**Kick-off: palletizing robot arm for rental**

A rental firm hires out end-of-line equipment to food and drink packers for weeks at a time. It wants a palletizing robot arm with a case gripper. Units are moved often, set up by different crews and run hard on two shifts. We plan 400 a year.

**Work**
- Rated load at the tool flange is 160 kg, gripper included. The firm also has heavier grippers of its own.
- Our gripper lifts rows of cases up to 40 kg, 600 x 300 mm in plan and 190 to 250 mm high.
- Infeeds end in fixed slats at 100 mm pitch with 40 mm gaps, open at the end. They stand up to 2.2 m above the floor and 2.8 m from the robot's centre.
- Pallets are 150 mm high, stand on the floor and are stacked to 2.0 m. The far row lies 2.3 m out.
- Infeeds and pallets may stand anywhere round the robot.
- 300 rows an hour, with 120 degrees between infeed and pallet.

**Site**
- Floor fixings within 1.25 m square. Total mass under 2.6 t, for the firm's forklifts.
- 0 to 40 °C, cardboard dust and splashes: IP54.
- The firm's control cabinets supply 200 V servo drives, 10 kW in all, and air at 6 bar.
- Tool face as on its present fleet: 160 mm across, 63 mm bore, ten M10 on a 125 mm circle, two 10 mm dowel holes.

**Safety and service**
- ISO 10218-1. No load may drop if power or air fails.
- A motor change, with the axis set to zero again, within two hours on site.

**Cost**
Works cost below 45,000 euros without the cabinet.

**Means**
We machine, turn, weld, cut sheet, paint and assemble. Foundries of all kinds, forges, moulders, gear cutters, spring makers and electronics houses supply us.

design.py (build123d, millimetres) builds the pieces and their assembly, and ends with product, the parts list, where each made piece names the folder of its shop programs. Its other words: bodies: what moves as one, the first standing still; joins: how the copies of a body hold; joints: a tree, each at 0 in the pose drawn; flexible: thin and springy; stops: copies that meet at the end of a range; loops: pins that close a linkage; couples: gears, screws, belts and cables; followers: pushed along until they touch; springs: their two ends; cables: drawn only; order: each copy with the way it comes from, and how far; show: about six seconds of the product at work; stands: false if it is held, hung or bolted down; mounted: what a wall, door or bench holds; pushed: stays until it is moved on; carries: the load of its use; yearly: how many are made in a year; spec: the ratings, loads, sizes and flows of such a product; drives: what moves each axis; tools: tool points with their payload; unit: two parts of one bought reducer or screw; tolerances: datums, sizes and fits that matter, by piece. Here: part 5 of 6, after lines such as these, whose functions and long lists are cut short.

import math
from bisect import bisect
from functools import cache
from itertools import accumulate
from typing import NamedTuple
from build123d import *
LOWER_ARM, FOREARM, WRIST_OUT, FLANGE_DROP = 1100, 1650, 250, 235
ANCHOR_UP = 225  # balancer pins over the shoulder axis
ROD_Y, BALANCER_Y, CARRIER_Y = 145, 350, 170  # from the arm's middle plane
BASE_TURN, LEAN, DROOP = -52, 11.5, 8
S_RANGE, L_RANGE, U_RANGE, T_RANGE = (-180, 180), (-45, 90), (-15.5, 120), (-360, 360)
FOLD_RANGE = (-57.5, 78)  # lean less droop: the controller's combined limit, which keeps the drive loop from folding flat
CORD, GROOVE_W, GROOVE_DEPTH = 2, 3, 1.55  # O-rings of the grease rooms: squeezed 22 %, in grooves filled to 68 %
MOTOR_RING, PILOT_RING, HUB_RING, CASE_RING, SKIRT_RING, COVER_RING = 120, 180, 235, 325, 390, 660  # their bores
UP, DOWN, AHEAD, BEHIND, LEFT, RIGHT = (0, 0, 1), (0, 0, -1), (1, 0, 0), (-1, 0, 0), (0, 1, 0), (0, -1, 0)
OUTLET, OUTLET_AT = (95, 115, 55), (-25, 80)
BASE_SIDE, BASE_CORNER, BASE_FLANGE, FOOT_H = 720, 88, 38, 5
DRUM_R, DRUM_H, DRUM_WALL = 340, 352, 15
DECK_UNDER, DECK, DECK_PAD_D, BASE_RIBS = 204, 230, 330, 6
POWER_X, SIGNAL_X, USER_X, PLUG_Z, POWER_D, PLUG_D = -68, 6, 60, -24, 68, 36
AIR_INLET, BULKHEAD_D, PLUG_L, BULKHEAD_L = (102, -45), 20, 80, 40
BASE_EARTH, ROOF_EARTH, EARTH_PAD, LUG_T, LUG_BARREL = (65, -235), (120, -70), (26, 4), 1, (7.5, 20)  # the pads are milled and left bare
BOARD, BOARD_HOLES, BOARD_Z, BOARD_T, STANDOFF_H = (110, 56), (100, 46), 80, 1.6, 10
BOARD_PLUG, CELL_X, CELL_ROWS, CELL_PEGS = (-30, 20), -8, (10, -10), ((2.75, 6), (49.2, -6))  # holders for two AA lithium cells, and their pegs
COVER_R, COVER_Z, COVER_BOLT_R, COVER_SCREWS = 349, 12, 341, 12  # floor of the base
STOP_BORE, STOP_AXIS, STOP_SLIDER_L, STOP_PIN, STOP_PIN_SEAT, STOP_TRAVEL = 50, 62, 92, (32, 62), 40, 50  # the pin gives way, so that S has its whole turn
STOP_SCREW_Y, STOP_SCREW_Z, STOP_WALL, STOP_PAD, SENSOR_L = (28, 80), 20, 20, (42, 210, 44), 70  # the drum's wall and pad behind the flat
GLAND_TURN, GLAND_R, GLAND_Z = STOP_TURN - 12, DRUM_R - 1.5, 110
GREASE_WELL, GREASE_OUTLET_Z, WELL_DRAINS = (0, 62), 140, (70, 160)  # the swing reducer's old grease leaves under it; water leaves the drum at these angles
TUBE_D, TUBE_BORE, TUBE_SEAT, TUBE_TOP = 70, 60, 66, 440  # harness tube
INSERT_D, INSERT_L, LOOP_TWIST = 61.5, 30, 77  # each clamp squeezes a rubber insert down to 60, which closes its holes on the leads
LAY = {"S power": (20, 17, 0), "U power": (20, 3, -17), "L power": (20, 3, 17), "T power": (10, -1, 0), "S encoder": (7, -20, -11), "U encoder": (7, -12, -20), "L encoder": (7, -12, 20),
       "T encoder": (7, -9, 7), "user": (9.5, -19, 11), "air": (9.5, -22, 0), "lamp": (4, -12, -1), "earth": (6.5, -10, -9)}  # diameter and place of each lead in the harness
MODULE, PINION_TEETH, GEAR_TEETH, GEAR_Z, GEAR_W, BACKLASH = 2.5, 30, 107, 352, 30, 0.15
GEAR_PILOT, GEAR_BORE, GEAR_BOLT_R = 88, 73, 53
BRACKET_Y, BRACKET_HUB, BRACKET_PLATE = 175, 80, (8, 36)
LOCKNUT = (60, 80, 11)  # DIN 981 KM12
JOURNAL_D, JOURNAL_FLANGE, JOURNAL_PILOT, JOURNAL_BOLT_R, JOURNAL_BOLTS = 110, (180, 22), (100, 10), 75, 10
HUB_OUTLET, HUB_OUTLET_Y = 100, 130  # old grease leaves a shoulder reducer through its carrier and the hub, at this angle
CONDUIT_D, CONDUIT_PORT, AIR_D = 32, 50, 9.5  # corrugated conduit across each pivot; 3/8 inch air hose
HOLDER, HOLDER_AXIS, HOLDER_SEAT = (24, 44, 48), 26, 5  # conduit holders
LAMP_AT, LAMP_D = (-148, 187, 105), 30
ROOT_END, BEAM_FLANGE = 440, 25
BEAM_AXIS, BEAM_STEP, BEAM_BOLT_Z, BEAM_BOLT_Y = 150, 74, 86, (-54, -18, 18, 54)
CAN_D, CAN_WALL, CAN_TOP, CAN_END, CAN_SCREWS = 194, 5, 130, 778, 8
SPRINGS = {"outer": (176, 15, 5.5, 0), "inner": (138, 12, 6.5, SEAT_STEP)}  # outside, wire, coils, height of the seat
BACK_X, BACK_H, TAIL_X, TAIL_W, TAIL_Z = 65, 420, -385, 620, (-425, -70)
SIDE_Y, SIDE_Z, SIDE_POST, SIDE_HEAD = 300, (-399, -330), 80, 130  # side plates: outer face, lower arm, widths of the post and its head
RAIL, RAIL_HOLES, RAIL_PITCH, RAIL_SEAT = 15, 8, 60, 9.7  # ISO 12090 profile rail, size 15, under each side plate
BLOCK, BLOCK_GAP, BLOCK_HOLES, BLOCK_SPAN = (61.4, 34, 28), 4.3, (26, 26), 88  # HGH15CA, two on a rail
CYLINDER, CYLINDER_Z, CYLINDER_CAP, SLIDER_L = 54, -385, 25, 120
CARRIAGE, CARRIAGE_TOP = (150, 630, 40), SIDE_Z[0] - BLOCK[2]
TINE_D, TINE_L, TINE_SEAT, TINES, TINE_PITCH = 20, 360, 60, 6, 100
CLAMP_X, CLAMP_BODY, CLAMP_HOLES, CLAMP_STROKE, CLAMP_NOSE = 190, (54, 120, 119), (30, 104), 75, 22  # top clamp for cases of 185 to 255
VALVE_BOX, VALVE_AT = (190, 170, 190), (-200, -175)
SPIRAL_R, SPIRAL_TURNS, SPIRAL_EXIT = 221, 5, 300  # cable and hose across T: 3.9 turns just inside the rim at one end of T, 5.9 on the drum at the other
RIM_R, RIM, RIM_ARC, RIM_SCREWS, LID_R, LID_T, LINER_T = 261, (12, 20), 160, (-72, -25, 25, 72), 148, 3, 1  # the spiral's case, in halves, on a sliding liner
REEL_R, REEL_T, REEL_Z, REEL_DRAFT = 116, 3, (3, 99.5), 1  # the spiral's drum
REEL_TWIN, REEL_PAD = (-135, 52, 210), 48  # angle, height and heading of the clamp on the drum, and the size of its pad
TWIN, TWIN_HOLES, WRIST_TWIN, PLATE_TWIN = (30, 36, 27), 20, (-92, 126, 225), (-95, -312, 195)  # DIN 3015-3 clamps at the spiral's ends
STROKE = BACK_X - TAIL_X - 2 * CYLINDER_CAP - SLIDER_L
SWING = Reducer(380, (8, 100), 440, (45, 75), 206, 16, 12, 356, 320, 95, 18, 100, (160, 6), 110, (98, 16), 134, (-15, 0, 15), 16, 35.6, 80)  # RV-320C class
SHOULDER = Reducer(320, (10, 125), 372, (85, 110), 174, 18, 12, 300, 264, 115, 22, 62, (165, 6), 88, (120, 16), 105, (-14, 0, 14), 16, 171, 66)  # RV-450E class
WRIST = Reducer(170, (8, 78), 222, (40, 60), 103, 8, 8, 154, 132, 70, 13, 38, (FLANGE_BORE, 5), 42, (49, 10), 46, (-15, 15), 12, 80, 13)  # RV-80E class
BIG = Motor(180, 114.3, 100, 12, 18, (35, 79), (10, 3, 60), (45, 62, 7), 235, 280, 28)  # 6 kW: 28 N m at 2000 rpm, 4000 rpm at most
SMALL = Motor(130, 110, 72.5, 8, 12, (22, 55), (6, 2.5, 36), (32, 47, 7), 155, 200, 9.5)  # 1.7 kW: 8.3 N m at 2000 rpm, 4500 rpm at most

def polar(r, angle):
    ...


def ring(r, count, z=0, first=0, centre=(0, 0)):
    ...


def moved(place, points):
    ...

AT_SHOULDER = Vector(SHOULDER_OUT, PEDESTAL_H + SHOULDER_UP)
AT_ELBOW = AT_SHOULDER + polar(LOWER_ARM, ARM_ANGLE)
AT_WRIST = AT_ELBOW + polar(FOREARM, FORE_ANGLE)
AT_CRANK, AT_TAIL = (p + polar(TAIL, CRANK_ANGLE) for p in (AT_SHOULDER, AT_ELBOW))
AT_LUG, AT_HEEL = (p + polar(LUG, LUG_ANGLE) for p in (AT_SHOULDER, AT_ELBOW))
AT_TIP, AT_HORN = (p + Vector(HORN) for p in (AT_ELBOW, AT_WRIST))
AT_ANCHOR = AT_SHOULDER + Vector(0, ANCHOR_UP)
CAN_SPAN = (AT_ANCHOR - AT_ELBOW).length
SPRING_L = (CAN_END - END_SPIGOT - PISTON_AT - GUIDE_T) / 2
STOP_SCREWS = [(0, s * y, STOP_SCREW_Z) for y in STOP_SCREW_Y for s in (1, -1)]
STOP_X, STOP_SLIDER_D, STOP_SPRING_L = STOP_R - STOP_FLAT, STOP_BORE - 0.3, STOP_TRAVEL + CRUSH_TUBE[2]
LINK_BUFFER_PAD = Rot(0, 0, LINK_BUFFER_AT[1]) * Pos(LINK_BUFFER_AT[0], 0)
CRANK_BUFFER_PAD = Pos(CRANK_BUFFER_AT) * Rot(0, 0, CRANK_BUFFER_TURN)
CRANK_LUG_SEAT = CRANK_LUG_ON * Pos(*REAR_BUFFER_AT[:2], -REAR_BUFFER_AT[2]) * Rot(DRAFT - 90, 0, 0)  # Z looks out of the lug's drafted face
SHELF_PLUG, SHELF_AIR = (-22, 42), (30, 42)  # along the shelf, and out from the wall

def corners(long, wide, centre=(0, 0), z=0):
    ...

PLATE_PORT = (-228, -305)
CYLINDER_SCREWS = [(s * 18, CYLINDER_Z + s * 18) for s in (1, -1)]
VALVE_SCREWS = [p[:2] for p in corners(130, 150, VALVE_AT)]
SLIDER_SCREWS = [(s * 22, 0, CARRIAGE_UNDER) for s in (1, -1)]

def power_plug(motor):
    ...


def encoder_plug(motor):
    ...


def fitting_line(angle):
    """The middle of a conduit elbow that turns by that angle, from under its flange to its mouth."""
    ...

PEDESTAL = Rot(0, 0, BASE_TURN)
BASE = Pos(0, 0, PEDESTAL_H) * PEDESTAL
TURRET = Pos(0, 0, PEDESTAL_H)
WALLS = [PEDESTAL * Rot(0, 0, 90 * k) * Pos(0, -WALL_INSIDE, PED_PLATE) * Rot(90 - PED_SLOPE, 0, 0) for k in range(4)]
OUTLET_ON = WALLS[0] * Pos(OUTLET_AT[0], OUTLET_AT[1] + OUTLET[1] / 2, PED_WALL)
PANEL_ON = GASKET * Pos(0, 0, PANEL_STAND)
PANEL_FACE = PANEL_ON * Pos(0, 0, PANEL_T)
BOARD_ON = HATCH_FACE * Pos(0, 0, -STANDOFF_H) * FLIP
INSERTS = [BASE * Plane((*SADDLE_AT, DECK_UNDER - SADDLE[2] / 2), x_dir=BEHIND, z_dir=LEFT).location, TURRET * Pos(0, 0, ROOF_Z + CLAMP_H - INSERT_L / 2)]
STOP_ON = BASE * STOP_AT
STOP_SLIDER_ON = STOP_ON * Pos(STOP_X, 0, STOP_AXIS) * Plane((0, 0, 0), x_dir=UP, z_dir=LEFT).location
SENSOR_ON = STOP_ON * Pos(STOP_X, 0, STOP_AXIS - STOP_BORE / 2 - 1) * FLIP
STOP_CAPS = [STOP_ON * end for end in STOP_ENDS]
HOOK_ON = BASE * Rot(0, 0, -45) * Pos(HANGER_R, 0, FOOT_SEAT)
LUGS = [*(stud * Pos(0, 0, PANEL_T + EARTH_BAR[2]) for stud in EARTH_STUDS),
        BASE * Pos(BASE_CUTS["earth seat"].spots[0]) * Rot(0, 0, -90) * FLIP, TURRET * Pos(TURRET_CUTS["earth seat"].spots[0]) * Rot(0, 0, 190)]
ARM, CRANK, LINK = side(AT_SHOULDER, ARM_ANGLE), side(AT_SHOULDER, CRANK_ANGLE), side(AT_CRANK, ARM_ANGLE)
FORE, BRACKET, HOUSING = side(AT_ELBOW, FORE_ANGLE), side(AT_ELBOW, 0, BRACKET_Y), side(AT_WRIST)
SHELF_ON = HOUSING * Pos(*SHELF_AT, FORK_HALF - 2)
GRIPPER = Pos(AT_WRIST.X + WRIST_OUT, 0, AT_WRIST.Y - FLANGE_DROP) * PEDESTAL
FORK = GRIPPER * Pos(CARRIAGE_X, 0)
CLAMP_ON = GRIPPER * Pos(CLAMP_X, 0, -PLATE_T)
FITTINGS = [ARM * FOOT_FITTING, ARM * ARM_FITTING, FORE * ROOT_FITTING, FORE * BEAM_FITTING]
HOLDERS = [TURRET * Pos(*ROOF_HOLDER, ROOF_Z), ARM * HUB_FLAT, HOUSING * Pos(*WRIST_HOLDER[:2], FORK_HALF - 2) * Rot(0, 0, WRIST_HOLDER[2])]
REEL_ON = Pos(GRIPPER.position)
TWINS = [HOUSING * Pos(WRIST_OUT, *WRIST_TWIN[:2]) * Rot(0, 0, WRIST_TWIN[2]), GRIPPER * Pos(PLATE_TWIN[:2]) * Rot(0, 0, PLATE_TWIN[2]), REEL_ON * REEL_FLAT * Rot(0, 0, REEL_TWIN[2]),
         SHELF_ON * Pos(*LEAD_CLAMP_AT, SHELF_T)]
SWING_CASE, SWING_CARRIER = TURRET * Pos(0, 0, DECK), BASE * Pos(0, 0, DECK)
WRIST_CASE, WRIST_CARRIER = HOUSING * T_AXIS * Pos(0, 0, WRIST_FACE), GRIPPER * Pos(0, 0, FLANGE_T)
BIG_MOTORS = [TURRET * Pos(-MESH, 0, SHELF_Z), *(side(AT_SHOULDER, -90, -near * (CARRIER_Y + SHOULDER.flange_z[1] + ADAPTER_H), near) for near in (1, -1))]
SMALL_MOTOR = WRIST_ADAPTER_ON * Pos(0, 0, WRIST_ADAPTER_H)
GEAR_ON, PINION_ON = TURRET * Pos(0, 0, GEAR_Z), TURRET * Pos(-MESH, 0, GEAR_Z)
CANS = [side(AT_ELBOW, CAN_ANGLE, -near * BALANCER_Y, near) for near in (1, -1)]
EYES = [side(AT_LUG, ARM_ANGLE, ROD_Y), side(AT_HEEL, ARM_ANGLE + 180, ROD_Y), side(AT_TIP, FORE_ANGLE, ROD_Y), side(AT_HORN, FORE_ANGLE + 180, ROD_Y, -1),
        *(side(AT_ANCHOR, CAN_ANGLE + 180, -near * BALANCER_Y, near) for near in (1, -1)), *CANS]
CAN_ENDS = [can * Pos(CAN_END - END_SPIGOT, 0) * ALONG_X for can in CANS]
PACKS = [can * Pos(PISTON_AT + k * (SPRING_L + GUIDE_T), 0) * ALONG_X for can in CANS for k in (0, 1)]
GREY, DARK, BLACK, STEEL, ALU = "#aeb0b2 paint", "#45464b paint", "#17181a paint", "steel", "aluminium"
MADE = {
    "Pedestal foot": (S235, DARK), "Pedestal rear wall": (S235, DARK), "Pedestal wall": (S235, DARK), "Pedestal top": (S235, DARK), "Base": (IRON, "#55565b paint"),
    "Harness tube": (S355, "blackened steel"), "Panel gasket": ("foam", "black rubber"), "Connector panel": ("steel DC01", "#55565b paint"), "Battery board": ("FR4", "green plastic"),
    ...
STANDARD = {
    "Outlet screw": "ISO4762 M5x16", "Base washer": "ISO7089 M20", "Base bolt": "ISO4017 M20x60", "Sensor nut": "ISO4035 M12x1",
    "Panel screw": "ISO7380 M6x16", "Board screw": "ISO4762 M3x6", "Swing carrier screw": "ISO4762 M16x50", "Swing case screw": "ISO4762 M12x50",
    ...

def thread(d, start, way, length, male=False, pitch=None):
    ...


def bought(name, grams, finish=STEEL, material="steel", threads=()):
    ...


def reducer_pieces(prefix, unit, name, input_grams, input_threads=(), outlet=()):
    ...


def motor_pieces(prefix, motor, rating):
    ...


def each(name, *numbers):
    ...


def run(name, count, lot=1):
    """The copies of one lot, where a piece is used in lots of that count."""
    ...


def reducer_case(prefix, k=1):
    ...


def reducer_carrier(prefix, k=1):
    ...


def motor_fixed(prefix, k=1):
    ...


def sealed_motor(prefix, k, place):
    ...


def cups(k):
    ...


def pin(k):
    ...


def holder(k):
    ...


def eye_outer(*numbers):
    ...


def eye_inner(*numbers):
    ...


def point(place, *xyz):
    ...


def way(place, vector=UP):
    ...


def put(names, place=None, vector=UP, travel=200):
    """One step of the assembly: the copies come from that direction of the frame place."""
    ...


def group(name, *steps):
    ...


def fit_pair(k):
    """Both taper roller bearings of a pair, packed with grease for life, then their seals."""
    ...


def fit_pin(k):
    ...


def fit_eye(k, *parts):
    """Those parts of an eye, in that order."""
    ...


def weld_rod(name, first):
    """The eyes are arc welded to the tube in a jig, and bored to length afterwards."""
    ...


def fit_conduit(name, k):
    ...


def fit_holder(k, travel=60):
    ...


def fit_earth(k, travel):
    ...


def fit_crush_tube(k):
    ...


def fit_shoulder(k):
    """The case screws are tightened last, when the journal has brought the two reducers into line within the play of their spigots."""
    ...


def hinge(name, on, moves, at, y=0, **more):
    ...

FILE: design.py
def spindle(name, on, moves, place, **more):
    return {"name": name, "type": "hinge", "on": on, "moves": moves, "at": point(place), "axis": way(place), **more}


def loop(a, b, at, y=0):
    return {"between": [a, b], "at": [at.X, y, at.Y], "axis": [0, 1, 0]}


def drive(joint, prefix, k, torque, ratio, speed):
    """Rated and peak torque at the joint, at 85 % efficiency."""
    return {"joint": joint, "by": [f"{prefix} stator-{k}", f"{prefix} rotor-{k}"], "rated": round(0.85 * ratio * torque, -1), "peak": round(0.85 * ratio * 2.5 * torque, -1), "speed": speed, "brake": True}


SIDES = {1: "right", 2: "left"}
SWING_AT = -90 - BASE_TURN


def drawn_out(lean):
    return (polar(LOWER_ARM, 90 - lean) - Vector(0, ANCHOR_UP)).length - CAN_SPAN


FORK_CYLINDER, CLAMP_CYLINDER = "rodless air cylinder, 32 bore, 280 stroke, with end cushions and reed switches", "guided air cylinder, 40 bore, 75 stroke, with reed switches"


def on(body, place, *points):
    return [(body, p) for p in moved(place, points)]


def headings(points):
    """Along the circle through each point and its neighbours."""
    runs = [b[1] - a[1] for a, b in zip(points, points[1:])]
    return [(a / a.dot(a) + b / b.dot(b)).normalized() for a, b in zip(runs[:1] + runs, runs + runs[-1:])]


def cable(d, finish, *legs):
    points = [p for leg in legs for p in leg]
    return {"d": d, "finish": finish, "through": [[body, [round(v, 1) for v in p], [round(v, 3) for v in head]] for (body, p), head in zip(points, headings(points))]}


def beside(line, spot):
    """One lead of a bundle that is laid along a line without twist, at that spot of the bundle's section."""
    lead, across = [], Vector(AHEAD)
    for (body, p), head in zip(line, headings(line)):
        across = (across - head * across.dot(head)).normalized()
        lead.append((body, p + across * spot.X + across.cross(head) * spot.Y))
    return lead


def panel_lead(x, z, *depths):
    return on("base", PANEL_FACE, *((x, z, depth) for depth in depths))


# From the clamp on the turret down the tube, and in a free loop on the base's floor to the saddle clamp: 1.75 m of harness take the half turn of S either way.
SWING_LOOP = [*on("turret", TURRET, (0, 0, TUBE_TOP - 10)),
              *on("base", BASE, (0, 0, DECK_UNDER + 10), (0, 0, 170), (-14, -40, 90), (-85, -81, 47), (-202, -46, 45), (-221, 102, 46), (-115, 204, 46), (40, 225, 44), (170, 150, 46),
                  (205, 25, 56), (135, -62, 82), (30, -108, 126), (-18, -162, 151))]


def harness(name, finish, start, *legs):
    """A lead that goes from behind the panel through both clamps, and on along the legs."""
    d, x, y = LAY[name]
    loose = [beside(SWING_LOOP, Vector(x, y).rotate(Axis.Z, LOOP_TWIST * min(max(k - 3, 0) / 7, 1)))[k] for k in range(len(SWING_LOOP))]
    saddle, top = (on(body, insert, *((x, y, z) for z in (-INSERT_L / 2 - 3, -INSERT_L / 2, INSERT_L / 2, INSERT_L / 2 + 3))) for body, insert in zip(("base", "turret"), INSERTS))
    return cable(d, finish, start, saddle, loose[::-1], top[2:], *legs)


def from_plug(x, dx=0, dz=0):
    return panel_lead(x + dx, PLUG_Z + dz, -18, -22)


def from_lug(body, k):
    return on(body, LUGS[k - 1], *((LUG_BARREL[1] + x, 0, LUG_BARREL[0] / 2) for x in (0, 3)))


def into(body, motor, plug, lead=45):
    return on(body, motor * Pos(plug), (lead, 0, 0), (0, 0, 0))


def bow_into(body, motor, plug, r, lead=2):
    """From below, on an arc of that radius."""
    bow = (Vector(lead, 0, -r) + Vector(r, 0).rotate(Axis.Y, -angle) for angle in (-34, -30, 0, 30, 60))
    return [*on(body, motor * Pos(plug), *bow), *into(body, motor, plug, lead)]


def round_the_tower(near, lift):
    """Along the turret's front wall and over it, to a shoulder motor."""
    route = ((25, 19, 531), (87, 24, 565), (195, 28, 572), (288, 62, 598), (342, 130, 648), (405, 205, 646), (415, 295, 604), (360, 410, 570), (250, 500 + 3 * lift, 565), (172, 521 + 4 * lift, 605))
    return on("turret", TURRET, *((x, -near * y, z + lift) for x, y, z in route))


def in_holder(body, k):
    return on(body, HOLDERS[k - 1] * Pos(0, 0, HOLDER_AXIS), (-HOLDER[0] / 2 - 4, 0, 0), (HOLDER[0] / 2 + 4, 0, 0))


def in_twin(body, place, k):
    return on(body, place * Pos(0, k * TWIN_HOLES / 2, TWIN[2] / 2), *((s * (TWIN[0] / 2 + 3), 0, 0) for s in (-1, -0.8, 0.8, 1)))


def in_fitting(body, k):
    """From inside the link to the mouth."""
    return on(body, FITTINGS[k - 1], *fitting_line(45 if k == 4 else 90))


# Each conduit is held at both ends and rolls as a free loop beside its pivot, bent to a radius of 80 at the least; inside the links the leads lie still.
SHOULDER_CONDUIT = [*in_holder("turret", 1), *on("turret", TURRET, (61, 125, 438), (159, 109, 461), (194, 85, 551), (123, 75, 655)), *in_holder("lower arm", 2)[::-1],
                    *on("lower arm", ARM, (-40, 150, -76), (40, 152, -70), (125, 116, -62)), *in_fitting("lower arm", 1)[:-3:-1]]
ELBOW_CONDUIT = [*in_fitting("lower arm", 2)[-2:], *on("lower arm", FORE, (116, -190, 160)), *on("forearm", FORE, (175, -40, 162), (127, 83, 165), (33, 136, 166)), *in_fitting("forearm", 3)[:-3:-1]]
WRIST_CONDUIT = [*in_fitting("forearm", 4)[-2:], *on("forearm", HOUSING, (-368, 99, 187), (-256, 64, 217)), *on("wrist", HOUSING, (-111, 95, 192), (9, 176, 143)), *in_holder("wrist", 3)]
ARM_LINE = [*on("turret", TURRET, (-15, 50, 555), (-95, 122, 585), (-190, 130, 530), (-175, 127, 458)), *SHOULDER_CONDUIT, *in_fitting("lower arm", 1)[2::-1],
            *on("lower arm", ARM, (285, -30, -45), (400, -70, -10), (650, -55, 10), (750, -40, 35)), *in_fitting("lower arm", 2)[:3], *ELBOW_CONDUIT, *in_fitting("forearm", 3)[2::-1],
            *on("forearm", FORE, (-88, 140, 40), (20, 150, 0), (ROOT_END, BEAM_AXIS, 0), (1040, 110, -18), (1135, 103, -5)), *in_fitting("forearm", 4)[:3], *WRIST_CONDUIT]


def along_the_arm(turn):
    return beside(ARM_LINE, polar(7.5, turn))


def to_the_lamp():
    return [*ARM_LINE[:ARM_LINE.index(in_fitting("forearm", 3)[0]) + 1], *on("forearm", FORE * Pos(LAMP_AT), (32, -42, -45), (8, -10, -50), (0, 0, -30), (0, 0, -14))]


def round_the_wall(k):
    """Outside the near wall, through the clamp on the shelf, and down ahead of the wrist motor; k = -1 is the power lead."""
    return [*on("wrist", HOUSING, (215, 222 + 8 * k, 117)), *in_twin("wrist", TWINS[3], k), *on("wrist", HOUSING, (372 + 5 * k, 192 + 9 * k, 110), (428 + 2 * k, 118 + 20 * k, 78), (438 - 10 * k, 62 + 27 * k, 28))]


def on_the_shelf(spot, *rise):
    return on("wrist", SHELF_ON * Pos(spot[0], 0, spot[1]), *rise, (0, 55, 0), (0, 18, 0))


def down_to_the_valves(spot, length, k):
    """From under the wrist shelf to the drum, round it in a flat spiral, which winds and unwinds with T, and through the plate.
    The PUR cable (k = -1) and the PA hose are bonded into an upright ribbon and heat-set, so that it opens by itself like a clock spring."""
    inner, height, steps = REEL_R + TWIN[2] / 2, LINER_T + AIR_D * (1 - k / 2) + 0.5, 8 * SPIRAL_TURNS
    sweep = 360 * (SPIRAL_TURNS + 1) + REEL_TWIN[0] - SPIRAL_EXIT - BASE_TURN
    spiral = [polar(inner + (SPIRAL_R - inner) * n / steps, REEL_TWIN[0] - sweep * n / steps) + Vector(0, 0, height) for n in (1, 1.1, *range(2, steps + 1))]
    return [*on("wrist", SHELF_ON, (spot[0], -length, spot[1]), (spot[0], -length - 30, spot[1]), (12 + 14 * k, -200, spot[1])), *in_twin("wrist", TWINS[0], k), *in_twin("wrist", TWINS[2], k),
            *on("wrist", REEL_ON, *spiral[:-8]), *on("gripper", REEL_ON, *spiral[-8:]), *on("gripper", GRIPPER, (0, -RIM_R, height + 0.4)), *in_twin("gripper", TWINS[1], k),
            *on("gripper", GRIPPER * Pos(PLATE_PORT), (70, -16 - 9 * k, 36), (22, -4 - 7 * k, 42), (0, -6 * k, 8), (0, -6 * k, -24), (25, 8 - 6 * k, -62)),
            *on("gripper", GRIPPER * Pos(TAIL_X + VALVE_BOX[0], VALVE_AT[0] - 35 * k, VALVE_AT[1] - 50), (105, -20, 75), (70, 0, 0), (18, 0, 0))]


def to_the_fork(k, x, z=0):
    y, under, start = VALVE_AT[0] + 70, VALVE_AT[1] - VALVE_BOX[2] / 2, TAIL_X + 40 + 50 * k
    return on("gripper", GRIPPER, (start, y, under), (start, y, under - 30), ((start + x) / 2, -100, CYLINDER_Z + z + 25), (x, -60, CYLINDER_Z + z), (x, -CYLINDER / 2, CYLINDER_Z + z))


def to_the_clamp(k, z):
    """Through the back plate's middle window."""
    x, y = CLAMP_X - CLAMP_BODY[0] / 2, 18 * (k - 1)
    return on("gripper", GRIPPER, (TAIL_X + VALVE_BOX[0], VALVE_AT[0] + 70, -100 - 18 * k), (-150, VALVE_AT[0] + 75, -100 - 18 * k), (-20, y - 15, -112), (BACK_X + 15, y, -108), (x - 35, y, z), (x, y, z))


def festoon(*points):
    return on("base", PEDESTAL, *points)


def with_the_hose(r, angle):
    return beside(festoon(*SWAG, *TO_CABINET), polar(r, angle))


def tie(leads, spot):
    """A cable tie, drawn tight round those of the leads that pass a spot on the pedestal."""
    middle = festoon(spot)[0][1]
    held = [(Vector(p), Vector(head), lead["d"] / 2 + 2) for lead in leads for _, p, head in lead["through"] if (Vector(p) - middle).length < 75]
    across = Plane(middle, z_dir=min(held, key=lambda lead: (lead[0] - middle).length)[1])
    rounds = [(across.to_local_coords(p - head * ((p - middle).dot(across.z_dir) / head.dot(across.z_dir))), r) for p, head, r in held]
    return cable(4, PALE, on("base", across.location, *(max((p + out * r for p, r in rounds), key=out.dot) for out in (polar(1, 30 * k) for k in range(13)))))


RUBBER, PALE, EARTH = "black rubber", "#c9cbd0 plastic", "#8fb02a plastic"
SWAG = [(27, -471, 918), (124, -447, 985), (262, -447, 1133), (374, -387, 1187), (422, -252, 1177), (409, -50, 1052), (418, 105, 869), (440, 216, 792)]  # tied up at the pedestal's corner
TO_CABINET = [(443, 365, 755), (338, 491, 690), (239, 487, 398), (228, 524, 120), (230, 680, 48), (230, 740, 48)]
SPARE_LOOP = [(462, 60, 830), (440, -80, 790), (432, -249, 713), (442, -304, 582), (454, -185, 439), (458, 89, 395), (452, 267, 500), (446, 290, 690)]
OUTLET_GLAND = on("base", OUTLET_ON, (25, OUTLET[1] / 2 + 18, 22), (25, OUTLET[1] / 2 + 70, 22))
FROM_CABINET = [
    cable(36, RUBBER, panel_lead(POWER_X, PLUG_Z, PLUG_L, PLUG_L + 2), festoon((-84, -566, 1341), (-121, -619, 1260), (-166, -597, 1105), (-123, -537, 933)), with_the_hose(29, 50)),
    cable(18, RUBBER, panel_lead(SIGNAL_X, PLUG_Z, PLUG_L, PLUG_L + 2), festoon((-10, -535, 1348), (-62, -562, 1262), (-112, -556, 1085), (-71, -540, 950)), with_the_hose(36, 98)),
    cable(10, PALE, panel_lead(USER_X, PLUG_Z, PLUG_L, PLUG_L + 2), festoon((44, -520, 1352), (-22, -548, 1280), (-66, -525, 1130), (-45, -510, 990)),
          with_the_hose(16, 125)[:6], festoon(*SPARE_LOOP), with_the_hose(16, 125)[len(SWAG):]),
    cable(20, PALE, panel_lead(*AIR_INLET, BULKHEAD_L, BULKHEAD_L + 2), festoon((86, -498, 1339), (23, -536, 1289), (-62, -498, 1152), (-80, -496, 992), *SWAG, *TO_CABINET)),
    cable(14, RUBBER, OUTLET_GLAND, festoon((2, -428, 560), (8, -440, 780), (45, -468, 868)), with_the_hose(53, 62)[1:-2], festoon((175, 690, 8))),
]
CABLES = [
    *FROM_CABINET,
    cable(6, RUBBER, on("base", BASE, (338, 150, 8), (340, 152, BASE_FLANGE + 4), (362, 185, BASE_FLANGE + 2)), festoon((382, 235, 1190), (404, 228, 1000), (438, 216, 805))),  # the cord that ties them up
    # Power with brake, and encoder with thermal switch, to the S, U and L motors
    harness("S power", RUBBER, from_plug(POWER_X, -10), bow_into("turret", BIG_MOTORS[0], power_plug(BIG), 67)),
    harness("S encoder", RUBBER, from_plug(SIGNAL_X, 8, -6), on("turret", TURRET, (-12, -42, 570), (10, -32, 655)), into("turret", BIG_MOTORS[0], encoder_plug(BIG))),
    *(c for k, axis, near in ((1, "U", 1), (2, "L", -1)) for c in (
        harness(f"{axis} power", RUBBER, from_plug(POWER_X, 4, -17 * near), round_the_tower(near, 0), into("turret", BIG_MOTORS[k], power_plug(BIG), 30)),
        harness(f"{axis} encoder", RUBBER, from_plug(SIGNAL_X, 0, -10 * near), round_the_tower(near, 18), into("turret", BIG_MOTORS[k], encoder_plug(BIG), 55)))),
    # The arm's harness: its conduits; wrist motor power and encoder, user cable, air and the lamp's lead
    *(cable(CONDUIT_D, PALE, line) for line in (SHOULDER_CONDUIT, ELBOW_CONDUIT, WRIST_CONDUIT)),
    harness("T power", RUBBER, from_plug(POWER_X, 10), on("turret", TURRET, (0, 12, 528)), along_the_arm(270), round_the_wall(-1), into("wrist", SMALL_MOTOR, power_plug(SMALL), 25)),
    harness("T encoder", RUBBER, from_plug(SIGNAL_X, -6, 2), along_the_arm(180), round_the_wall(1), into("wrist", SMALL_MOTOR, encoder_plug(SMALL), 35)),
    harness("user", PALE, from_plug(USER_X, 0, 6), along_the_arm(0), on_the_shelf(SHELF_PLUG, (-70, 82, -1), (-32, 92, 0))),
    harness("air", PALE, panel_lead(*AIR_INLET, -18, -22), along_the_arm(90), on_the_shelf(SHELF_AIR, (-110, 104, -8), (-40, 118, 0))),
    harness("lamp", RUBBER, from_plug(USER_X, -9, -4), to_the_lamp()),
    cable(AIR_D, "black plastic", down_to_the_valves(SHELF_PLUG, PLUG_L, -1)), cable(AIR_D, "black plastic", down_to_the_valves(SHELF_AIR, BULKHEAD_L, 1)),
    # Two hoses and the reed switches' lead to each cylinder
    *(cable(8, RUBBER, to_the_fork(k, x)) for k, x in ((0, TAIL_X + CYLINDER_CAP / 2), (2, BACK_X - CYLINDER_CAP / 2))), cable(4, RUBBER, to_the_fork(1, TAIL_X + 90, 12)),
    *(cable(d, RUBBER, to_the_clamp(k, z)) for k, (d, z) in enumerate(((8, -45), (4, -80), (8, -115)))),
    # Earth, overtravel sensor, back-up battery, and the swing reducer's grease tube
    cable(LAY["earth"][0], EARTH, from_plug(POWER_X, 23, 8), on("base", PANEL_FACE, (-36, -26, -50), (-16, -50, -47)), from_lug("base", 1)[::-1]),
    cable(LAY["earth"][0], EARTH, from_lug("base", 3), on("base", PANEL_FACE, (54, -58, -32), (62, -5, -85)), from_lug("base", 4)[::-1]),
    harness("earth", EARTH, [*from_lug("base", 2), *panel_lead(4, -56, -37)], on("turret", TURRET, (-11, -32, 521), (5, -73, 505), (45, -83, 445)), from_lug("turret", 5)[::-1]),
    cable(5, RUBBER, from_plug(USER_X, 6, -8), on("base", BASE, (85, -300, 125), (165, -205, GLAND_Z)),
          on("base", BASE * Pos(0, 0, GLAND_Z), *(polar(270, a) for a in (-10, 30, 65)), polar(235, GLAND_TURN - 15), *(polar(GLAND_R + r, GLAND_TURN) for r in (-55, -30, 20, 26))),
          on("base", STOP_ON, (66, -56, -118)), on("base", SENSOR_ON, (0, 0, SENSOR_L + 20), (0, 0, SENSOR_L))),
    cable(4, RUBBER, on("base", BOARD_ON, (*BOARD_PLUG, BOARD_T + 6), (*BOARD_PLUG, 18)), panel_lead(-68, BOARD_Z - 8, -45), panel_lead(-60, BOARD_Z + 28, -42), panel_lead(40, BOARD_Z + 18, -42),
          panel_lead(48, BOARD_Z - 38, -43), panel_lead(SIGNAL_X, PLUG_Z + 14, -34, -18)),
    cable(8, PALE, on("base", BASE * Pos(GREASE_WELL), (0, 0, DECK_UNDER - 10), (0, 0, DECK_UNDER - 24), (0, 45, GREASE_OUTLET_Z)), on("base", BASE, *((0, DRUM_R - y, GREASE_OUTLET_Z) for y in (60, 20)))),
    *(tie(FROM_CABINET, spot) for spot in (SWAG[0], SWAG[2], SWAG[-1])),
]
product = {
    "name": "Four-axis case palletizing robot, 160 kg, on a pedestal",
    "yearly": 400,
    "pieces": {
        **{name: {"folder": name.lower().replace(" ", "_"), "material": material, "finish": finish} for name, (material, finish) in MADE.items()},
        **{name: {"bought": size} for name, size in STANDARD.items()},
        **reducer_pieces("Swing", SWING, "RV-320C", 2150, [thread(8, p, DOWN, 19) for p in ring(GEAR_BOLT_R, 6, GEAR_Z - DECK)]),
        **reducer_pieces("Shoulder", SHOULDER, "RV-450E", 850), **reducer_pieces("Wrist", WRIST, "RV-80E", 200, outlet=[thread(10, (0, 0, -WRIST.pilot[1]), UP, 15, pitch=1)]),
        **motor_pieces("Large motor", BIG, "6 kW 40 A, 2000 rpm rated, 4000 rpm at most,"), **motor_pieces("Wrist motor", SMALL, "1.7 kW 14 A, 2000 rpm rated, 4500 rpm at most,"),
        "Taper cup": bought("taper roller bearing 32012, 60 x 95 x 23", 190), "Taper cone": bought("taper roller bearing 32012, 60 x 95 x 23", 400),
        "Eye bearing outer": bought("sealed spherical roller bearing 22208, 40 x 80 x 28", 240), "Eye bearing inner": bought("sealed spherical roller bearing 22208, 40 x 80 x 28", 330),
        "Gear bearing outer": bought("ball bearing 6816 C3, 80 x 100 x 10", 70), "Gear bearing inner": bought("ball bearing 6816 C3, 80 x 100 x 10", 80),
        **{f"Journal bearing {name}": bought("sealed spherical roller bearing 22216, 80 x 140 x 40, 270 kN static", grams) for name, grams in (("outer", 1000), ("inner", 1400))},
        "Thrust washer": bought("dry-running polymer thrust washer 42 x 66 x 1.5", 4, "#45464b plastic", "PA6"),
        "Journal circlip": {**bought("circlip DIN 471 80 x 2.5", 30, "blackened steel", "spring steel"), "flexible": True},
        "Pivot seal": bought("shaft seal DIN 3760 70 x 95 x 10", 45, "black rubber", "rubber NBR"), "Tube seal": bought("shaft seal DIN 3760 70 x 90 x 10", 38, "black rubber", "rubber NBR"),
        "Locknut": bought("locknut KMK12, M60 x 2, with locking screw", 170, threads=[thread(60, (0, 0, 0), UP, LOCKNUT[2])]),
        "Balancer bush": bought("sintered bronze bush 42 x 52 x 40", 200, "bronze", "sintered bronze"), "Pivot shim": bought("shim ring DIN 988 45 x 55 x 1", 6),
        "Beam washer": bought("hardened washer ISO 7092, 13 x 20 x 2", 3, "blackened steel"), "Panel spacer": bought("spacer ring 6.4 x 10 x 4", 1, "zinc steel"),
        **{f"{name} O-ring": bought(f"O-ring {bore} x {CORD}, NBR 70", 0.012 * bore, "black rubber", "rubber NBR")
           for name, bore in (("Motor", MOTOR_RING), ("Pilot", PILOT_RING), ("Hub", HUB_RING), ("Case", CASE_RING), ("Skirt", SKIRT_RING), ("Cover", COVER_RING))},
        "Grommet": bought("split cable grommet for a 56 hole and a 30 bundle", 55, "black rubber", "rubber CR"),
        "Blanking plug": bought("blanking grommet for a 56 hole", 45, "black rubber", "rubber CR"),
        "Conduit elbow": bought("flanged 90 degree elbow for corrugated conduit 32, split, with strain relief and gasket", 110, "#b4b6b8 plastic", "PA6"),
        "Conduit bend": bought("flanged 45 degree elbow for corrugated conduit 32, split, with strain relief and gasket", 85, "#b4b6b8 plastic", "PA6"),
        "Conduit holder": bought("holder for corrugated conduit 32, with snap lid and locking rib", 25, "#b4b6b8 plastic", "PA6"),
        "Twin clamp": bought("twin pipe clamp DIN 3015-3, 2 x 9.5, with cover plate", 40, "black plastic", "PP"),
        "Lead clamp": bought("twin pipe clamp DIN 3015-3, 10 and 7, with cover plate", 40, "black plastic", "PP"),
        "Saddle clamp": bought("pipe clamp DIN 3015-1, size 7, bore 60", 200, "black plastic", "PP"),
        "Bell mouth": bought("cable bell mouth for a 60 bore, with two-hole flange", 110, "black plastic", "PA6"),
        "Lamp": bought("amber LED signal lamp 24 V 1 W, M16 x 1.5, with lead", 25, "#e8902a plastic", "PC", [thread(16, (0, 0, 0), DOWN, 14, True, 1.5)]),
        "Piston band": {**bought("guide strip 9.5 x 1.5, bronze-filled PTFE, cut from the roll for a 184 bore", 25, "#6b5a3c plastic", "PTFE"), "flexible": True},
        "Wiper": bought("metal-cased rod wiper 42 x 52 x 7", 14, "black rubber", "rubber NBR"),
        "Breather": bought("flat breather plug M12 x 1.5 with sintered bronze filter", 14, "brass", "brass", [thread(12, (0, 0, 0), DOWN, 8, True, 1.5)]),
        "Earth lug": bought("crimp ring terminal M6, 10 mm2", 4, "tin", "copper"), "Earth washer": bought("serrated lock washer DIN 6798 A, M6", 0.4, "zinc steel"),
        "Standoff": bought("blind self-clinching standoff M3 x 10", 1, "zinc steel", threads=[thread(3, (0, 0, STANDOFF_H), DOWN, 6)]),
        "Rail": bought("profile rail HGR15, 450 long", 650),
        "Guide block": bought("ball guide block HGH15CA, 17 kN static", 180, threads=[thread(4, p, UP, 5.5) for p in corners(*BLOCK_HOLES, z=-BLOCK[2])]),
        "Arm buffer": bought("polyurethane buffer 80 x 25, 95 Shore A, 65 kN at 6 mm, M10", 205, "black rubber", "TPU", [thread(10, (0, 0, 0), DOWN, 18, True)]),
        "Link buffer": bought("polyurethane buffer 80 x 50, 90 Shore A, 40 kN at 15 mm, M10", 330, "black rubber", "TPU", [thread(10, (0, 0, 0), DOWN, 18, True)]),
        "Rear buffer": bought("polyurethane buffer 60 x 12, 95 Shore A, 90 kN at 4 mm, M10", 85, "black rubber", "TPU", [thread(10, (0, 0, 0), DOWN, 18, True)]),
        "Crank buffer": bought("polyurethane buffer 60 x 20, 95 Shore A, 40 kN at 5 mm, M10", 110, "black rubber", "TPU", [thread(10, (0, 0, 0), DOWN, 18, True)]),
        "Grease nipple": bought("grease nipple DIN 71412 M10", 8, "zinc steel", threads=[thread(10, (0, 0, 0), DOWN, 8, True)]),
        "Grease plug": bought("screw plug M10 with sealing ring", 7, "zinc steel", threads=[thread(10, (0, 0, 0), DOWN, 8, True)]),
        "Outlet plug": bought("taper plug DIN 906 M10 x 1", 4, "zinc steel", threads=[thread(10, (0, 0, 0), DOWN, 8, True, 1)]),
        "Grease fitting": bought("push-in grease fitting M10 for an 8 mm tube", 16, "nickel", "brass", [thread(10, (0, 0, 0), DOWN, 8, True)]),
        "Grease outlet": bought("bulkhead grease fitting M16 x 1.5 for an 8 mm tube, with screw cap", 50, "nickel", "brass", [thread(16, (0, 0, 0), DOWN, 24, True, 1.5)]),
        "Power plug": bought("keyed circular connector, shell 44, jam-nut receptacle with plug, 500 V, 10 x 100 A, 4 x 46 A, 8 x 13 A, earth first", 950, ALU, ALU, [thread(POWER_D, (0, 0, 0), DOWN, 18, True, 1.5)]),
        "Power plug nut": bought("jam nut M68 x 1.5", 28, ALU, ALU, [thread(POWER_D, (0, 0, 0), UP, 6, False, 1.5)]),
        "Round plug": bought("keyed circular connector, shell 24, jam-nut receptacle with plug, 28 x 13 A", 260, ALU, ALU, [thread(PLUG_D, (0, 0, 0), DOWN, 18, True, 1.5)]),
        "Plug nut": bought("jam nut M36 x 1.5", 12, ALU, ALU, [thread(PLUG_D, (0, 0, 0), UP, 6, False, 1.5)]),
        "Air bulkhead": bought("push-in air bulkhead fitting 3/8 inch, M20 x 1.5, 10 bar", 75, "nickel", "brass", [thread(BULKHEAD_D, (0, 0, 0), DOWN, 18, True, 1.5)]),
        "Air inlet": bought("air bulkhead fitting M20 x 1.5, 10 bar: tail and ferrule for a 13 x 20 hose, push-in 3/8 inch behind", 85, "nickel", "brass", [thread(BULKHEAD_D, (0, 0, 0), DOWN, 18, True, 1.5)]),
        "Bulkhead nut": bought("jam nut M20 x 1.5", 14, "nickel", "brass", [thread(BULKHEAD_D, (0, 0, 0), UP, 6, False, 1.5)]),
        "Harness clamp": bought("split cable clamp, bore 60, with two-hole flange and gasket", 150, "black plastic", "PA6"),
        "Base dowel": bought("locating pin DIN 6321 B 20 x 25, round, hardened", 72), "Diamond pin": bought("locating pin DIN 6321 C 20 x 25, diamond, hardened", 55),
        "Cable hook": bought("J cable hook 75, galvanised", 300, "zinc steel"),
        "Outlet box": bought("surface junction box 95 x 115 x 55 with gland", 450, "#d5d6d8 paint", ALU),
        "Overtravel sensor": bought("inductive safety sensor M12 x 1, 24 V, two channels, with lead", 45, "stainless steel", "stainless steel 304", [thread(12, (0, 0, 0), UP, SENSOR_L - 10, True, 1)]),
        "Cylinder barrel": bought(FORK_CYLINDER, 2600, ALU, ALU, [thread(6, (x, y, z), w, 16) for x, w in ((TAIL_X, AHEAD), (BACK_X, BEHIND)) for y, z in CYLINDER_SCREWS]),
        "Cylinder slider": bought(FORK_CYLINDER, 500, "black anodised aluminium", ALU, [thread(8, (x, y, CARRIAGE_TOP), UP, 12) for x, y, _ in SLIDER_SCREWS]),
        "Clamp body": bought(CLAMP_CYLINDER, 1800, ALU, ALU, [thread(8, p, DOWN, 20) for p in corners(*CLAMP_HOLES)]),
        "Clamp ram": bought(CLAMP_CYLINDER, 1300, threads=[thread(8, p, UP, 12) for p in corners(*CLAMP_HOLES, z=-CLAMP_BODY[2] - CLAMP_NOSE)]),
        "Valve box": bought("valve terminal 24 V 3 W in a case, with two bistable 5/2 valves, non-return valve, regulator and pressure switch", 3200, "#c3c6bd paint", ALU,
                            [thread(6, (TAIL_X, y, z), AHEAD, 14) for y, z in VALVE_SCREWS]),
    },
    "bodies": {
        "base": ["Base-1", *reducer_carrier("Swing")],
        "stop slider": ["Stop slider-1", "Stop pin-1"],
        "turret": ["Turret-1", *reducer_case("Swing"), "Swing seal-1", *run("Shoulder seal", 2), *run("Swing case screw", 16), "Gear bearing outer-1", "Tube seal-1", "Harness clamp-1", *run("Clamp screw", 2, 2), "Arm buffer-1", *holder(1),
                   "Harness insert-2", "Earth lug-5", "Earth washer-2", "Earth screw-2", *run("Grease nipple", 3), *run("Grease plug", 3), "Skirt O-ring-1", *run("Case O-ring", 2), *run("Motor O-ring", 3),
                   *(c for k in (1, 2, 3) for c in motor_fixed("Large motor", k)), *run("Large motor seal", 3), *run("Motor screw", 12), *reducer_case("Shoulder", 1), *reducer_case("Shoulder", 2),
                   *run("Motor adapter", 2), *run("Case screw", 36), *eye_inner(1, 5, 6)],
        "centre gear": ["Centre gear-1", "Swing input-1", *run("Gear screw", 6), "Gear bearing inner-1"],
        "S rotor": ["Large motor rotor-1", "Swing pinion-1", "Pinion washer-1", "Pinion screw-1"],
        "U rotor": ["Large motor rotor-2", "Shoulder input-1", "Input screw-1"],
        "L rotor": ["Large motor rotor-3", "Shoulder input-2", "Input screw-2"],
        "lower arm": ["Lower arm-1", *reducer_carrier("Shoulder", 2), *run("Carrier screw", 9, 2), "Carrier dowel-3", "Hub O-ring-2", "Pilot O-ring-2", *cups(4), "Blanking plug-1",
                      "Crank journal-1", *run("Journal screw", JOURNAL_BOLTS), "Journal bearing inner-1", "Journal circlip-1",
                      "Outlet plug-2", "Rear buffer-1", *run("Conduit elbow", 2), *run("Conduit screw", 4), *holder(2)],
        "crank": ["Crank-1", *reducer_carrier("Shoulder", 1), *run("Carrier screw", 9, 1), "Carrier dowel-2", "Hub O-ring-1", "Pilot O-ring-1", "Journal bearing outer-1", "Crank buffer-1", "Link buffer-1", "Rear buffer-2", "Outlet plug-1", *cups(1)],
        "rear link": ["Rear link-1", *pin(1), *cups(2)],
        "forearm": ["Forearm root-1", "Forearm beam-1", *run("Beam dowel", 2), *run("Beam washer", 8), *run("Beam screw", 8), "Conduit elbow-3", "Conduit bend-1", *run("Conduit screw", 4, 2), "Lamp-1", *pin(2), *cups(3), "Elbow shaft-1", *run("Pin screw", 4, 4),
                    *each("Taper cone", 7, 8, 9, 10), "Elbow sleeve-1", "Elbow collar-1", "Locknut-1", *eye_inner(7, 8)],
        "bracket": ["Elbow bracket-1", *cups(5), *eye_inner(2, 3)],

        "upright rod": ["Upright rod-1", *each("Rod eye", 1, 2), *eye_outer(1, 2)],
        "overhead rod": ["Overhead rod-1", *each("Rod eye", 3, 4), *eye_outer(3, 4)],
        "wrist": ["Wrist housing-1", *pin(3), *eye_inner(4), *reducer_case("Wrist"), "Wrist seal-1", "Wrist adapter-1", *run("Wrist case screw", 8), *motor_fixed("Wrist motor"), "Wrist motor seal-1", *run("Wrist motor screw", 4),
                  "Wrist shelf-1", *run("Shelf screw", 2), "Round plug-3", "Plug nut-3", "Air bulkhead-1", "Bulkhead nut-2", "Pilot O-ring-4", "Motor O-ring-4", "Grease nipple-4", "Grease plug-4",
                  *holder(3), *each("Twin clamp", 1, 3), "Lead clamp-1", *each("Twin clamp screw", 1, 3, 4), *run("Twin clamp nut", 2), "Spiral drum-1", *run("Drum screw", 4)],
        "T rotor": ["Wrist motor rotor-1", "Wrist input-1", "Input screw-3"],
        "gripper": ["Tool flange-1", *reducer_carrier("Wrist"), "Flange dowel-1", *run("Flange screw", 6), "Gripper plate-1", *run("Gripper dowel", 2), *run("Gripper washer", 10), *run("Gripper screw", 10), "Back plate-1",
                    *run("Side plate", 2), "Tail plate-1", *run("Top plate screw", 10), *run("Back plate screw", 8), *run("Tail plate screw", 10), *run("Rail", 2), *run("Rail screw", 2 * RAIL_HOLES),
                    "Cylinder barrel-1", "Valve box-1", "Grommet-1", "Clamp body-1", *run("Clamp body screw", 4), "Outlet plug-3",
                    "Spiral liner-1", *run("Spiral rim", 2), *run("Spiral lid", 2), *run("Lid screw", 8), "Twin clamp-2", "Twin clamp screw-2"],
        "fork": ["Fork carriage-1", "Cylinder slider-1", *run("Guide block", 4), *run("Block screw", 16), *run("Slider screw", 2), *run("Tine", TINES), *run("Tine screw", TINES)],
        "clamp": ["Clamp ram-1", "Clamp plate-1", *run("Clamp plate screw", 4), "Clamp pad-1"],
        **{f"{s} balancer": [f"Balancer head-{k}", f"Balancer tube-{k}", f"Balancer end-{k}", f"Balancer bush-{k}", f"Wiper-{k}", f"Breather-{k}", *run("Balancer screw", CAN_SCREWS, k), *eye_outer(k + 6),
                             *run("Outer spring", 2, k), *run("Inner spring", 2, k)] for k, s in SIDES.items()},
        **{f"{s} drawbar": [f"Drawbar-{k}", f"Rod eye-{k + 4}", f"Piston-{k}", f"Piston band-{k}", f"Piston nut-{k}", *eye_outer(k + 4)] for k, s in SIDES.items()},
        **{f"{s} guide": [f"Spring guide-{k}"] for k, s in SIDES.items()},
    },
    "joins": [
        *([wall, plate, "weld"] for wall in ["Pedestal rear wall-1", *run("Pedestal wall", 3)] for plate in ("Pedestal foot-1", "Pedestal top-1")),
        *([a, b, "weld"] for a, b in zip(["Pedestal rear wall-1", *run("Pedestal wall", 3)], [*run("Pedestal wall", 3), "Pedestal rear wall-1"])),
        *([f"Rod eye-{k}", bar, "weld"] for k, bar in enumerate(["Upright rod-1"] * 2 + ["Overhead rod-1"] * 2 + run("Drawbar", 2), 1)),
        *([f"Balancer head-{k}", f"Balancer tube-{k}", "weld"] for k in SIDES), *([f"Crush tube-{k}", f"Stop cap-{k}", "weld"] for k in SIDES),
        *([c, host, "press"] for k, host in enumerate(("Crank-1", "Rear link-1", "Forearm beam-1", "Lower arm-1", "Elbow bracket-1"), 1) for c in cups(k)),
        *([f"{prefix} seal-{k}", f"{prefix} case-{k}", "press"] for prefix, k in (("Swing", 1), ("Shoulder", 1), ("Shoulder", 2), ("Wrist", 1))),
        *([f"{prefix} seal-{k}", f"{prefix} frame-{k}", "press"] for prefix, count in (("Large motor", 3), ("Wrist motor", 1)) for k in range(1, count + 1)),
        *([c, host, "press"] for names, host in (
            (["Harness tube-1", "Carrier dowel-1"], "Base-1"), (["Base dowel-1", "Diamond pin-1"], "Pedestal top-1"), (run("Hatch nut", 4) + run("Earth stud", 3), "Connector panel-1"), (run("Standoff", 4), "Battery hatch-1"),
            (["Stop pin-1"], "Stop slider-1"), (["Gear bearing outer-1", "Tube seal-1"], "Turret-1"),
            (["Gear bearing inner-1"], "Centre gear-1"), (["Carrier dowel-2"], "Crank-1"), (["Journal bearing inner-1"], "Crank journal-1"),
            (["Carrier dowel-3"], "Lower arm-1"), (run("Beam dowel", 2), "Forearm root-1"), *(([f"Balancer bush-{k}", f"Wiper-{k}"], f"Balancer end-{k}") for k in SIDES),
            (["Flange dowel-1"], "Tool flange-1"), (run("Gripper dowel", 2), "Gripper plate-1")) for c in names),
        ["Blanking plug-1", "Lower arm-1", "snap"], ["Grommet-1", "Gripper plate-1", "snap"],
        ["Clamp pad-1", "Clamp plate-1", "glue"], ["Harness insert-1", "Saddle clamp-1", "clamp"], ["Harness insert-2", "Harness clamp-1", "clamp"],
    ],
    "joints": [
        spindle("S", "base", "turret", SWING_CASE, range=[v - SWING_AT for v in S_RANGE]),
        {"name": "stop slider", "type": "slide", "on": "base", "moves": "stop slider", "at": point(STOP_SLIDER_ON), "axis": way(STOP_SLIDER_ON), "range": [-STOP_TRAVEL, STOP_TRAVEL]},
        # On the pedestal a keep-out zone in the controller stops the gripper short of the walls and their cables; the ranges are the bare arm's
        # L and U each run their whole range where the other stands as given; elsewhere FOLD_RANGE ends them sooner
        hinge("L", "turret", "lower arm", AT_SHOULDER, CARRIER_Y, range=[v - LEAN for v in L_RANGE], after={"U": L_RANGE[1] - FOLD_RANGE[1] - DROOP}),
        hinge("U", "turret", "crank", AT_SHOULDER, -CARRIER_Y, range=[v - DROOP for v in U_RANGE], after={"L": U_RANGE[0] + FOLD_RANGE[1] - LEAN}),
        hinge("elbow", "lower arm", "forearm", AT_ELBOW), hinge("crank pin", "crank", "rear link", AT_CRANK), hinge("bracket", "forearm", "bracket", AT_ELBOW, BRACKET_Y + BRACKET_HUB / 2),
        hinge("lug pin", "turret", "upright rod", AT_LUG, ROD_Y), hinge("tip pin", "bracket", "overhead rod", AT_TIP, ROD_Y), hinge("wrist pivot", "forearm", "wrist", AT_WRIST),
        spindle("T", "wrist", "gripper", WRIST_CASE, range=[v - BASE_TURN for v in T_RANGE]),
        {"name": "fork", "type": "slide", "on": "gripper", "moves": "fork", "at": point(FORK, 0, 0, SIDE_Z[0] - RAIL / 2), "axis": way(FORK, AHEAD), "range": [0, STROKE]},
        {"name": "clamp", "type": "slide", "on": "gripper", "moves": "clamp", "at": point(CLAMP_ON), "axis": list(DOWN), "range": [0, CLAMP_STROKE]},
        spindle("centre gear", "turret", "centre gear", GEAR_ON), spindle("S rotor", "turret", "S rotor", BIG_MOTORS[0]),
        spindle("U rotor", "turret", "U rotor", BIG_MOTORS[1]), spindle("L rotor", "turret", "L rotor", BIG_MOTORS[2]), spindle("T rotor", "wrist", "T rotor", SMALL_MOTOR),
        *(hinge(f"{s} balancer", "forearm", f"{s} balancer", AT_ELBOW, CANS[k - 1].position.Y) for k, s in SIDES.items()),
        *({"name": f"{s} {part}", "type": "slide", "on": f"{s} balancer", "moves": f"{s} {part}", "at": point(CAN_ENDS[k - 1]), "axis": way(CANS[k - 1], AHEAD), "range": [share * drawn_out(lean) for lean in (0, L_RANGE[1])]}
          for k, s in SIDES.items() for part, share in (("drawbar", 1), ("guide", 0.5))),
    ],
    "loops": [loop("rear link", "forearm", AT_TAIL), loop("upright rod", "bracket", AT_HEEL, ROD_Y), loop("overhead rod", "wrist", AT_HORN, ROD_Y),
              *(loop(f"{s} drawbar", "turret", AT_ANCHOR, CANS[k - 1].position.Y) for k, s in SIDES.items())],
    "couples": [
        {"follows": "centre gear", "drive": "S", "ratio": SWING.ratio, "between": ["Swing input-1", "Swing planet-1"], "unit": True},
        {"follows": "S rotor", "drive": "centre gear", "ratio": -GEAR_TEETH / PINION_TEETH, "between": ["Swing pinion-1", "Centre gear-1"]},
        {"follows": "U rotor", "drive": "U", "ratio": -SHOULDER.ratio, "between": ["Shoulder input-1", "Shoulder planet-1"], "unit": True},
        {"follows": "L rotor", "drive": "L", "ratio": SHOULDER.ratio, "between": ["Shoulder input-2", "Shoulder planet-4"], "unit": True},
        {"follows": "T rotor", "drive": "T", "ratio": WRIST.ratio, "between": ["Wrist input-1", "Wrist planet-1"], "unit": True},
        # No gearing here: each guide floats between two equal packs of springs, which hold it at half the piston's stroke
        *({"follows": f"{s} guide", "drive": f"{s} drawbar", "ratio": 0.5, "between": [f"Spring guide-{k}", f"Piston-{k}"]} for k, s in SIDES.items()),
    ],
    "stops": [*({"joint": "fork", "at": at, "between": ["Cylinder slider-1", "Cylinder barrel-1"]} for at in (0, STROKE)),
              *({"joint": "clamp", "at": at, "between": ["Clamp ram-1", "Clamp body-1"]} for at in (0, CLAMP_STROKE)),
              *({"joint": "stop slider", "at": s * STOP_TRAVEL, "between": ["Stop slider-1", f"Crush tube-{k}"]} for k, s in ((1, 1), (2, -1)))],
    "followers": [{"joint": "stop slider", "between": ["Stop pin-1", "Turret-1"], "pushed": True}],
    "springs": [{"copy": f"{name.title()} spring-{2 * k - 1 + j}", "from": [f"{s} {ends[0]}", point(PACKS[2 * k - 2 + j], 0, 0, step)],
                 "to": [f"{s} {ends[1]}", point(PACKS[2 * k - 2 + j], 0, 0, SPRING_L - step)]}
                for k, s in SIDES.items() for j, ends in enumerate((("drawbar", "guide"), ("guide", "balancer"))) for name, (*_, step) in SPRINGS.items()]
               + [{"copy": f"Stop spring-{k}", "from": ["base", point(cap)], "to": ["stop slider", point(cap, 0, 0, -STOP_SPRING_L)]} for k, cap in enumerate(STOP_CAPS, 1)],
    # With 160 kg on the flange U holds 2.8 kN m at most, the rear link being its counterweight, and L 2.5 kN m beside its balancers.
    # At top speed the large motors turn at 3,880 rpm (S at 2,960) and the wrist motor at 4,070, and induce 166 V and 146 V.
    # At full reach the swing reducer's bearings hold 11 kN m at rest; the controller ramps L and U so that this stays under their 20.6 kN m.
    "drives": [drive("S", "Large motor", 1, 28.4, SWING.ratio * GEAR_TEETH / PINION_TEETH, 140), drive("L", "Large motor", 3, 28.4, SHOULDER.ratio, 136),
               drive("U", "Large motor", 2, 28.4, SHOULDER.ratio, 136), drive("T", "Wrist motor", 1, 8.3, WRIST.ratio, 305),
               {"joint": "fork", "by": ["Cylinder barrel-1", "Cylinder slider-1"], "rated": 430, "peak": 480, "speed": 600},
               {"joint": "clamp", "by": ["Clamp body-1", "Clamp ram-1"], "rated": 680, "peak": 750, "speed": 300}],
    # The 160 kg include the gripper; this one weighs 70 kg and takes a row of cases of 45 kg.
    "tools": [{"on": "Tool flange-1", "at": point(GRIPPER), "payload_kg": 160}],
    "carries": [{"on": run("Tine", TINES), "newtons": 440 + 750}],  # the cases, and the clamp on them
    # Rails, all fused in the controller's cabinet, whose two-channel stop chain opens the drives' contactors and drops the brakes:
    #   200 V three-phase, 40 A (100 A peak) to each large motor and 14 A (35 A peak) to the wrist motor, each from its own servo drive: Power plug-1, power cables.
    #     Those of the large motors have 4 x 10 mm2 for 90 C, good for 48 A in their bundle; the wrist motor's has 4 x 1.5 mm2, and the trunk from the cabinet 16 mm2;
    #   24 V 4 A to the four brakes, each from its own relay: Power plug-1, a pair in each power cable;
    #   earth: from a 100 A contact of Power plug-1 to the bar on the panel's bare back, from there by a 10 mm2 wire each to base and turret, and by a core of each power cable to its motor's frame;
    #   5 V 0.8 A to the four encoders and thermal switches, read by their drives: Round plug-1, encoder cables;
    #   3.6 V 0.2 mA back-up for the encoders' turn counters: the battery board, joined at Round plug-1, where the controller also reads each cell;
    #   24 V 2 A to the overtravel sensor, the servo-on lamp and the gripper's valves and switches: Round plug-2, their leads and the user cable.
    #     The stop's slider covers the sensor over the whole range of S; past either end the dog holds it off, and both channels of the stop chain open. A clamp that stops short of its end has found a case.
    # Air at 6 bar goes through the two bulkheads and the hoses to the gripper's valves, which stay as they are when the power fails.
    "cables": CABLES,
    "order": [
        put("Pedestal foot-1"), *(put(name, wall, UP, 300) for name, wall in zip(["Pedestal rear wall-1", *run("Pedestal wall", 3)], WALLS)), put("Pedestal top-1", BASE, UP, 50),
        put("Outlet box-1", OUTLET_ON, UP, 40), put(run("Outlet screw", 2), OUTLET_ON, UP, 80), put(["Base dowel-1", "Diamond pin-1"], BASE, UP, 40),
        group("swing",
              put("Turret-1"), put("Skirt O-ring-1", TURRET, DOWN, 10), put(["Gear bearing outer-1", "Gear bearing inner-1"], TURRET, DOWN, 120),
              group("swing reducer", put([*reducer_case("Swing"), *reducer_carrier("Swing"), "Swing input-1"]), put("Swing seal-1", TURRET, DOWN, 40), put("Centre gear-1", TURRET, UP, 30), put(run("Gear screw", 6), TURRET, UP, 60)),
              put("@swing reducer", TURRET, DOWN, 130), put(run("Swing case screw", 16), TURRET, DOWN, 80),
              group("base casting", put("Base-1"), put("Carrier dowel-1", BASE, UP, 160), put("Harness tube-1", BASE, UP, 160), put("Pilot O-ring-3", BASE, UP, 220),
                    group("saddle", put("Saddle clamp-1"), put("Harness insert-1", INSERTS[0], UP, 40)), put("@saddle", BASE, DOWN, 220), *fit_earth(1, 220),
                    put(["Bell mouth-1", "Grease fitting-1"], BASE, DOWN, 220), put(run("Clamp screw", 2) + run("Saddle screw", 2), BASE, DOWN, 240), put("Grease outlet-1", BASE, LEFT, 40)),
              put("@base casting", BASE, DOWN, 230), put(run("Swing carrier screw", 9), BASE, DOWN, 270), put("Tube seal-1", TURRET, UP, 720), put(["Grease nipple-1", "Grease plug-1"], TURRET, UP, 720),
              group("harness clamp", put("Harness clamp-1"), put("Harness insert-2", TURRET, UP, 40)),
              put("@harness clamp", TURRET, UP, 720), put(run("Clamp screw", 2, 2), TURRET, UP, 720), *fit_earth(2, 720), *fit_holder(1, 720),
              put("Cover O-ring-1", BASE, DOWN, 30), put("Base cover-1", BASE, DOWN, 30), put(run("Cover screw", COVER_SCREWS), BASE, DOWN, 40)),
        put("@swing", BASE, UP, 60), put(run("Base washer", 8), BASE, UP, 30), put(run("Base bolt", 8), BASE, UP, 80),
        put("Cable hook-1", HOOK_ON, UP, 60), put("Hook screw-1", HOOK_ON, UP, 30),
        group("stop", put("Stop block-1"), put("Stop slider-1", STOP_ON, LEFT, 320), put("Stop pin-1", STOP_ON, UP, 60), *fit_crush_tube(1), *fit_crush_tube(2),
              put("Overtravel sensor-1", STOP_ON, DOWN, 50), put("Sensor nut-1", STOP_ON, DOWN, 40)),
        put("@stop", STOP_ON, AHEAD, 90), put(run("Stop block screw", len(STOP_SCREWS)), STOP_ON, AHEAD, 130),
        put("Sensor gland-1", BASE, polar(1, GLAND_TURN), 30),
        group("panel", put("Connector panel-1"), put(run("Earth stud", 3), PANEL_ON, UP, 20), put(run("Hatch nut", 4), PANEL_ON, DOWN, 20), put(run("Round plug", 2) + ["Power plug-1"], PANEL_ON, UP, 30),
              put(run("Plug nut", 2) + ["Power plug nut-1"], PANEL_ON, DOWN, 30), *(put(names, PANEL_ON, DOWN, 30) for names in ("Earth bar-1", run("Earth lug", 3), run("Earth nut", 3))),
              put("Air inlet-1", PANEL_ON, UP, 30), put("Bulkhead nut-1", PANEL_ON, DOWN, 30)),
        put("Panel gasket-1", PANEL_ON, UP, 30), put(run("Panel spacer", 6), PANEL_ON, UP, 30), put("@panel", PANEL_ON, UP, 60), put(run("Panel screw", 6), PANEL_ON, UP, 30),
        group("hatch", put("Battery hatch-1"), put(run("Standoff", 4) + run("Hatch screw", 2), PANEL_ON, UP, 20), put("Battery board-1", PANEL_ON, DOWN, 30), put(run("Board screw", 4), PANEL_ON, DOWN, 30)),
        put("Hatch gasket-1", PANEL_ON, UP, 30), put(each("Panel spacer", 7, 8, 9, 10), PANEL_ON, UP, 30), put("@hatch", PANEL_ON, UP, 50), put(each("Panel screw", 7, 8, 9, 10), PANEL_ON, UP, 30),
        group("swing motor", *sealed_motor("Large motor", 1, TURRET), put("Swing pinion-1", TURRET, DOWN, 90), put("Pinion washer-1", TURRET, DOWN, 20), put("Pinion screw-1", TURRET, DOWN, 40)),
        put("Motor O-ring-1", TURRET, UP, 720), put("@swing motor", TURRET, UP, 780), put(run("Motor screw", 4), TURRET, UP, 720), put("Arm buffer-1", TURRET, UP, 500),
        group("upright rod", *weld_rod("Upright rod", 1), *fit_eye(1, "bearing", "pin", "spacer", "cap"), *fit_eye(2, "bearing", "pin", "spacer", "cap")),
        put("@upright rod", EYES[0], UP, 40), *fit_eye(1, "screw"),
        group("lower arm",
              put("Lower arm-1"), put("Carrier dowel-3", ARM, DOWN, 40), *fit_pair(4), put(["Hub O-ring-2", "Pilot O-ring-2"], ARM, DOWN, 30), put(["Blanking plug-1", "Rear buffer-1"], ARM, LEFT, 40),
              put("Outlet plug-2", ARM, polar(1, -HUB_OUTLET), 30), *fit_conduit("Conduit elbow-1", 1), *fit_conduit("Conduit elbow-2", 2), *fit_holder(2),
              put("Crank journal-1", ARM, UP, 30), put(run("Journal screw", JOURNAL_BOLTS), ARM, UP, 240),
              group("crank", put("Crank-1"), put("Carrier dowel-2", CRANK, UP, 40), *fit_pair(1), put("Outlet plug-1", CRANK, polar(1, HUB_OUTLET), 30), put(["Hub O-ring-1", "Pilot O-ring-1"], CRANK, UP, 30),
                    put("Crank buffer-1", CRANK * CRANK_BUFFER_PAD, AHEAD, 100), put("Link buffer-1", CRANK * LINK_BUFFER_PAD, AHEAD, 40), put("Rear buffer-2", CRANK * CRANK_LUG_SEAT, UP, 25)),
              put("@crank", ARM, UP, 220), put(["Journal bearing outer-1", "Journal bearing inner-1"], ARM, UP, 80), put("Journal circlip-1", ARM, UP, 40)),
        put("@lower arm", ARM, AHEAD, 500), *fit_shoulder(1), *fit_shoulder(2),
        group("rear link", put("Rear link-1"), *fit_pair(2)), put("@rear link", LINK, AHEAD, 250), *fit_pin(1),
        group("forearm", put("Forearm root-1"), put(run("Beam dowel", 2), FORE, AHEAD, 30), put("Forearm beam-1", FORE, AHEAD, 40), put(run("Beam washer", 8), FORE, AHEAD, 30),
              put(run("Beam screw", 8), FORE, AHEAD, 70), *fit_pair(3), *fit_conduit("Conduit elbow-3", 3), *fit_conduit("Conduit bend-1", 4), put("Lamp-1", FORE, UP, 30)),
        put("@forearm", ARM, AHEAD, 350), put("Elbow shaft-1", FORE, UP, 470), put(run("Pin screw", 4, 4), FORE, UP, 240), put("Elbow sleeve-1", FORE, DOWN, 290), *fit_pin(2),
        group("bracket", put("Elbow bracket-1"), *fit_pair(5)), put("@bracket", FORE, DOWN, 170), put("Elbow collar-1", FORE, DOWN, 90), put("Locknut-1", FORE, DOWN, 80), *fit_eye(2, "screw"),
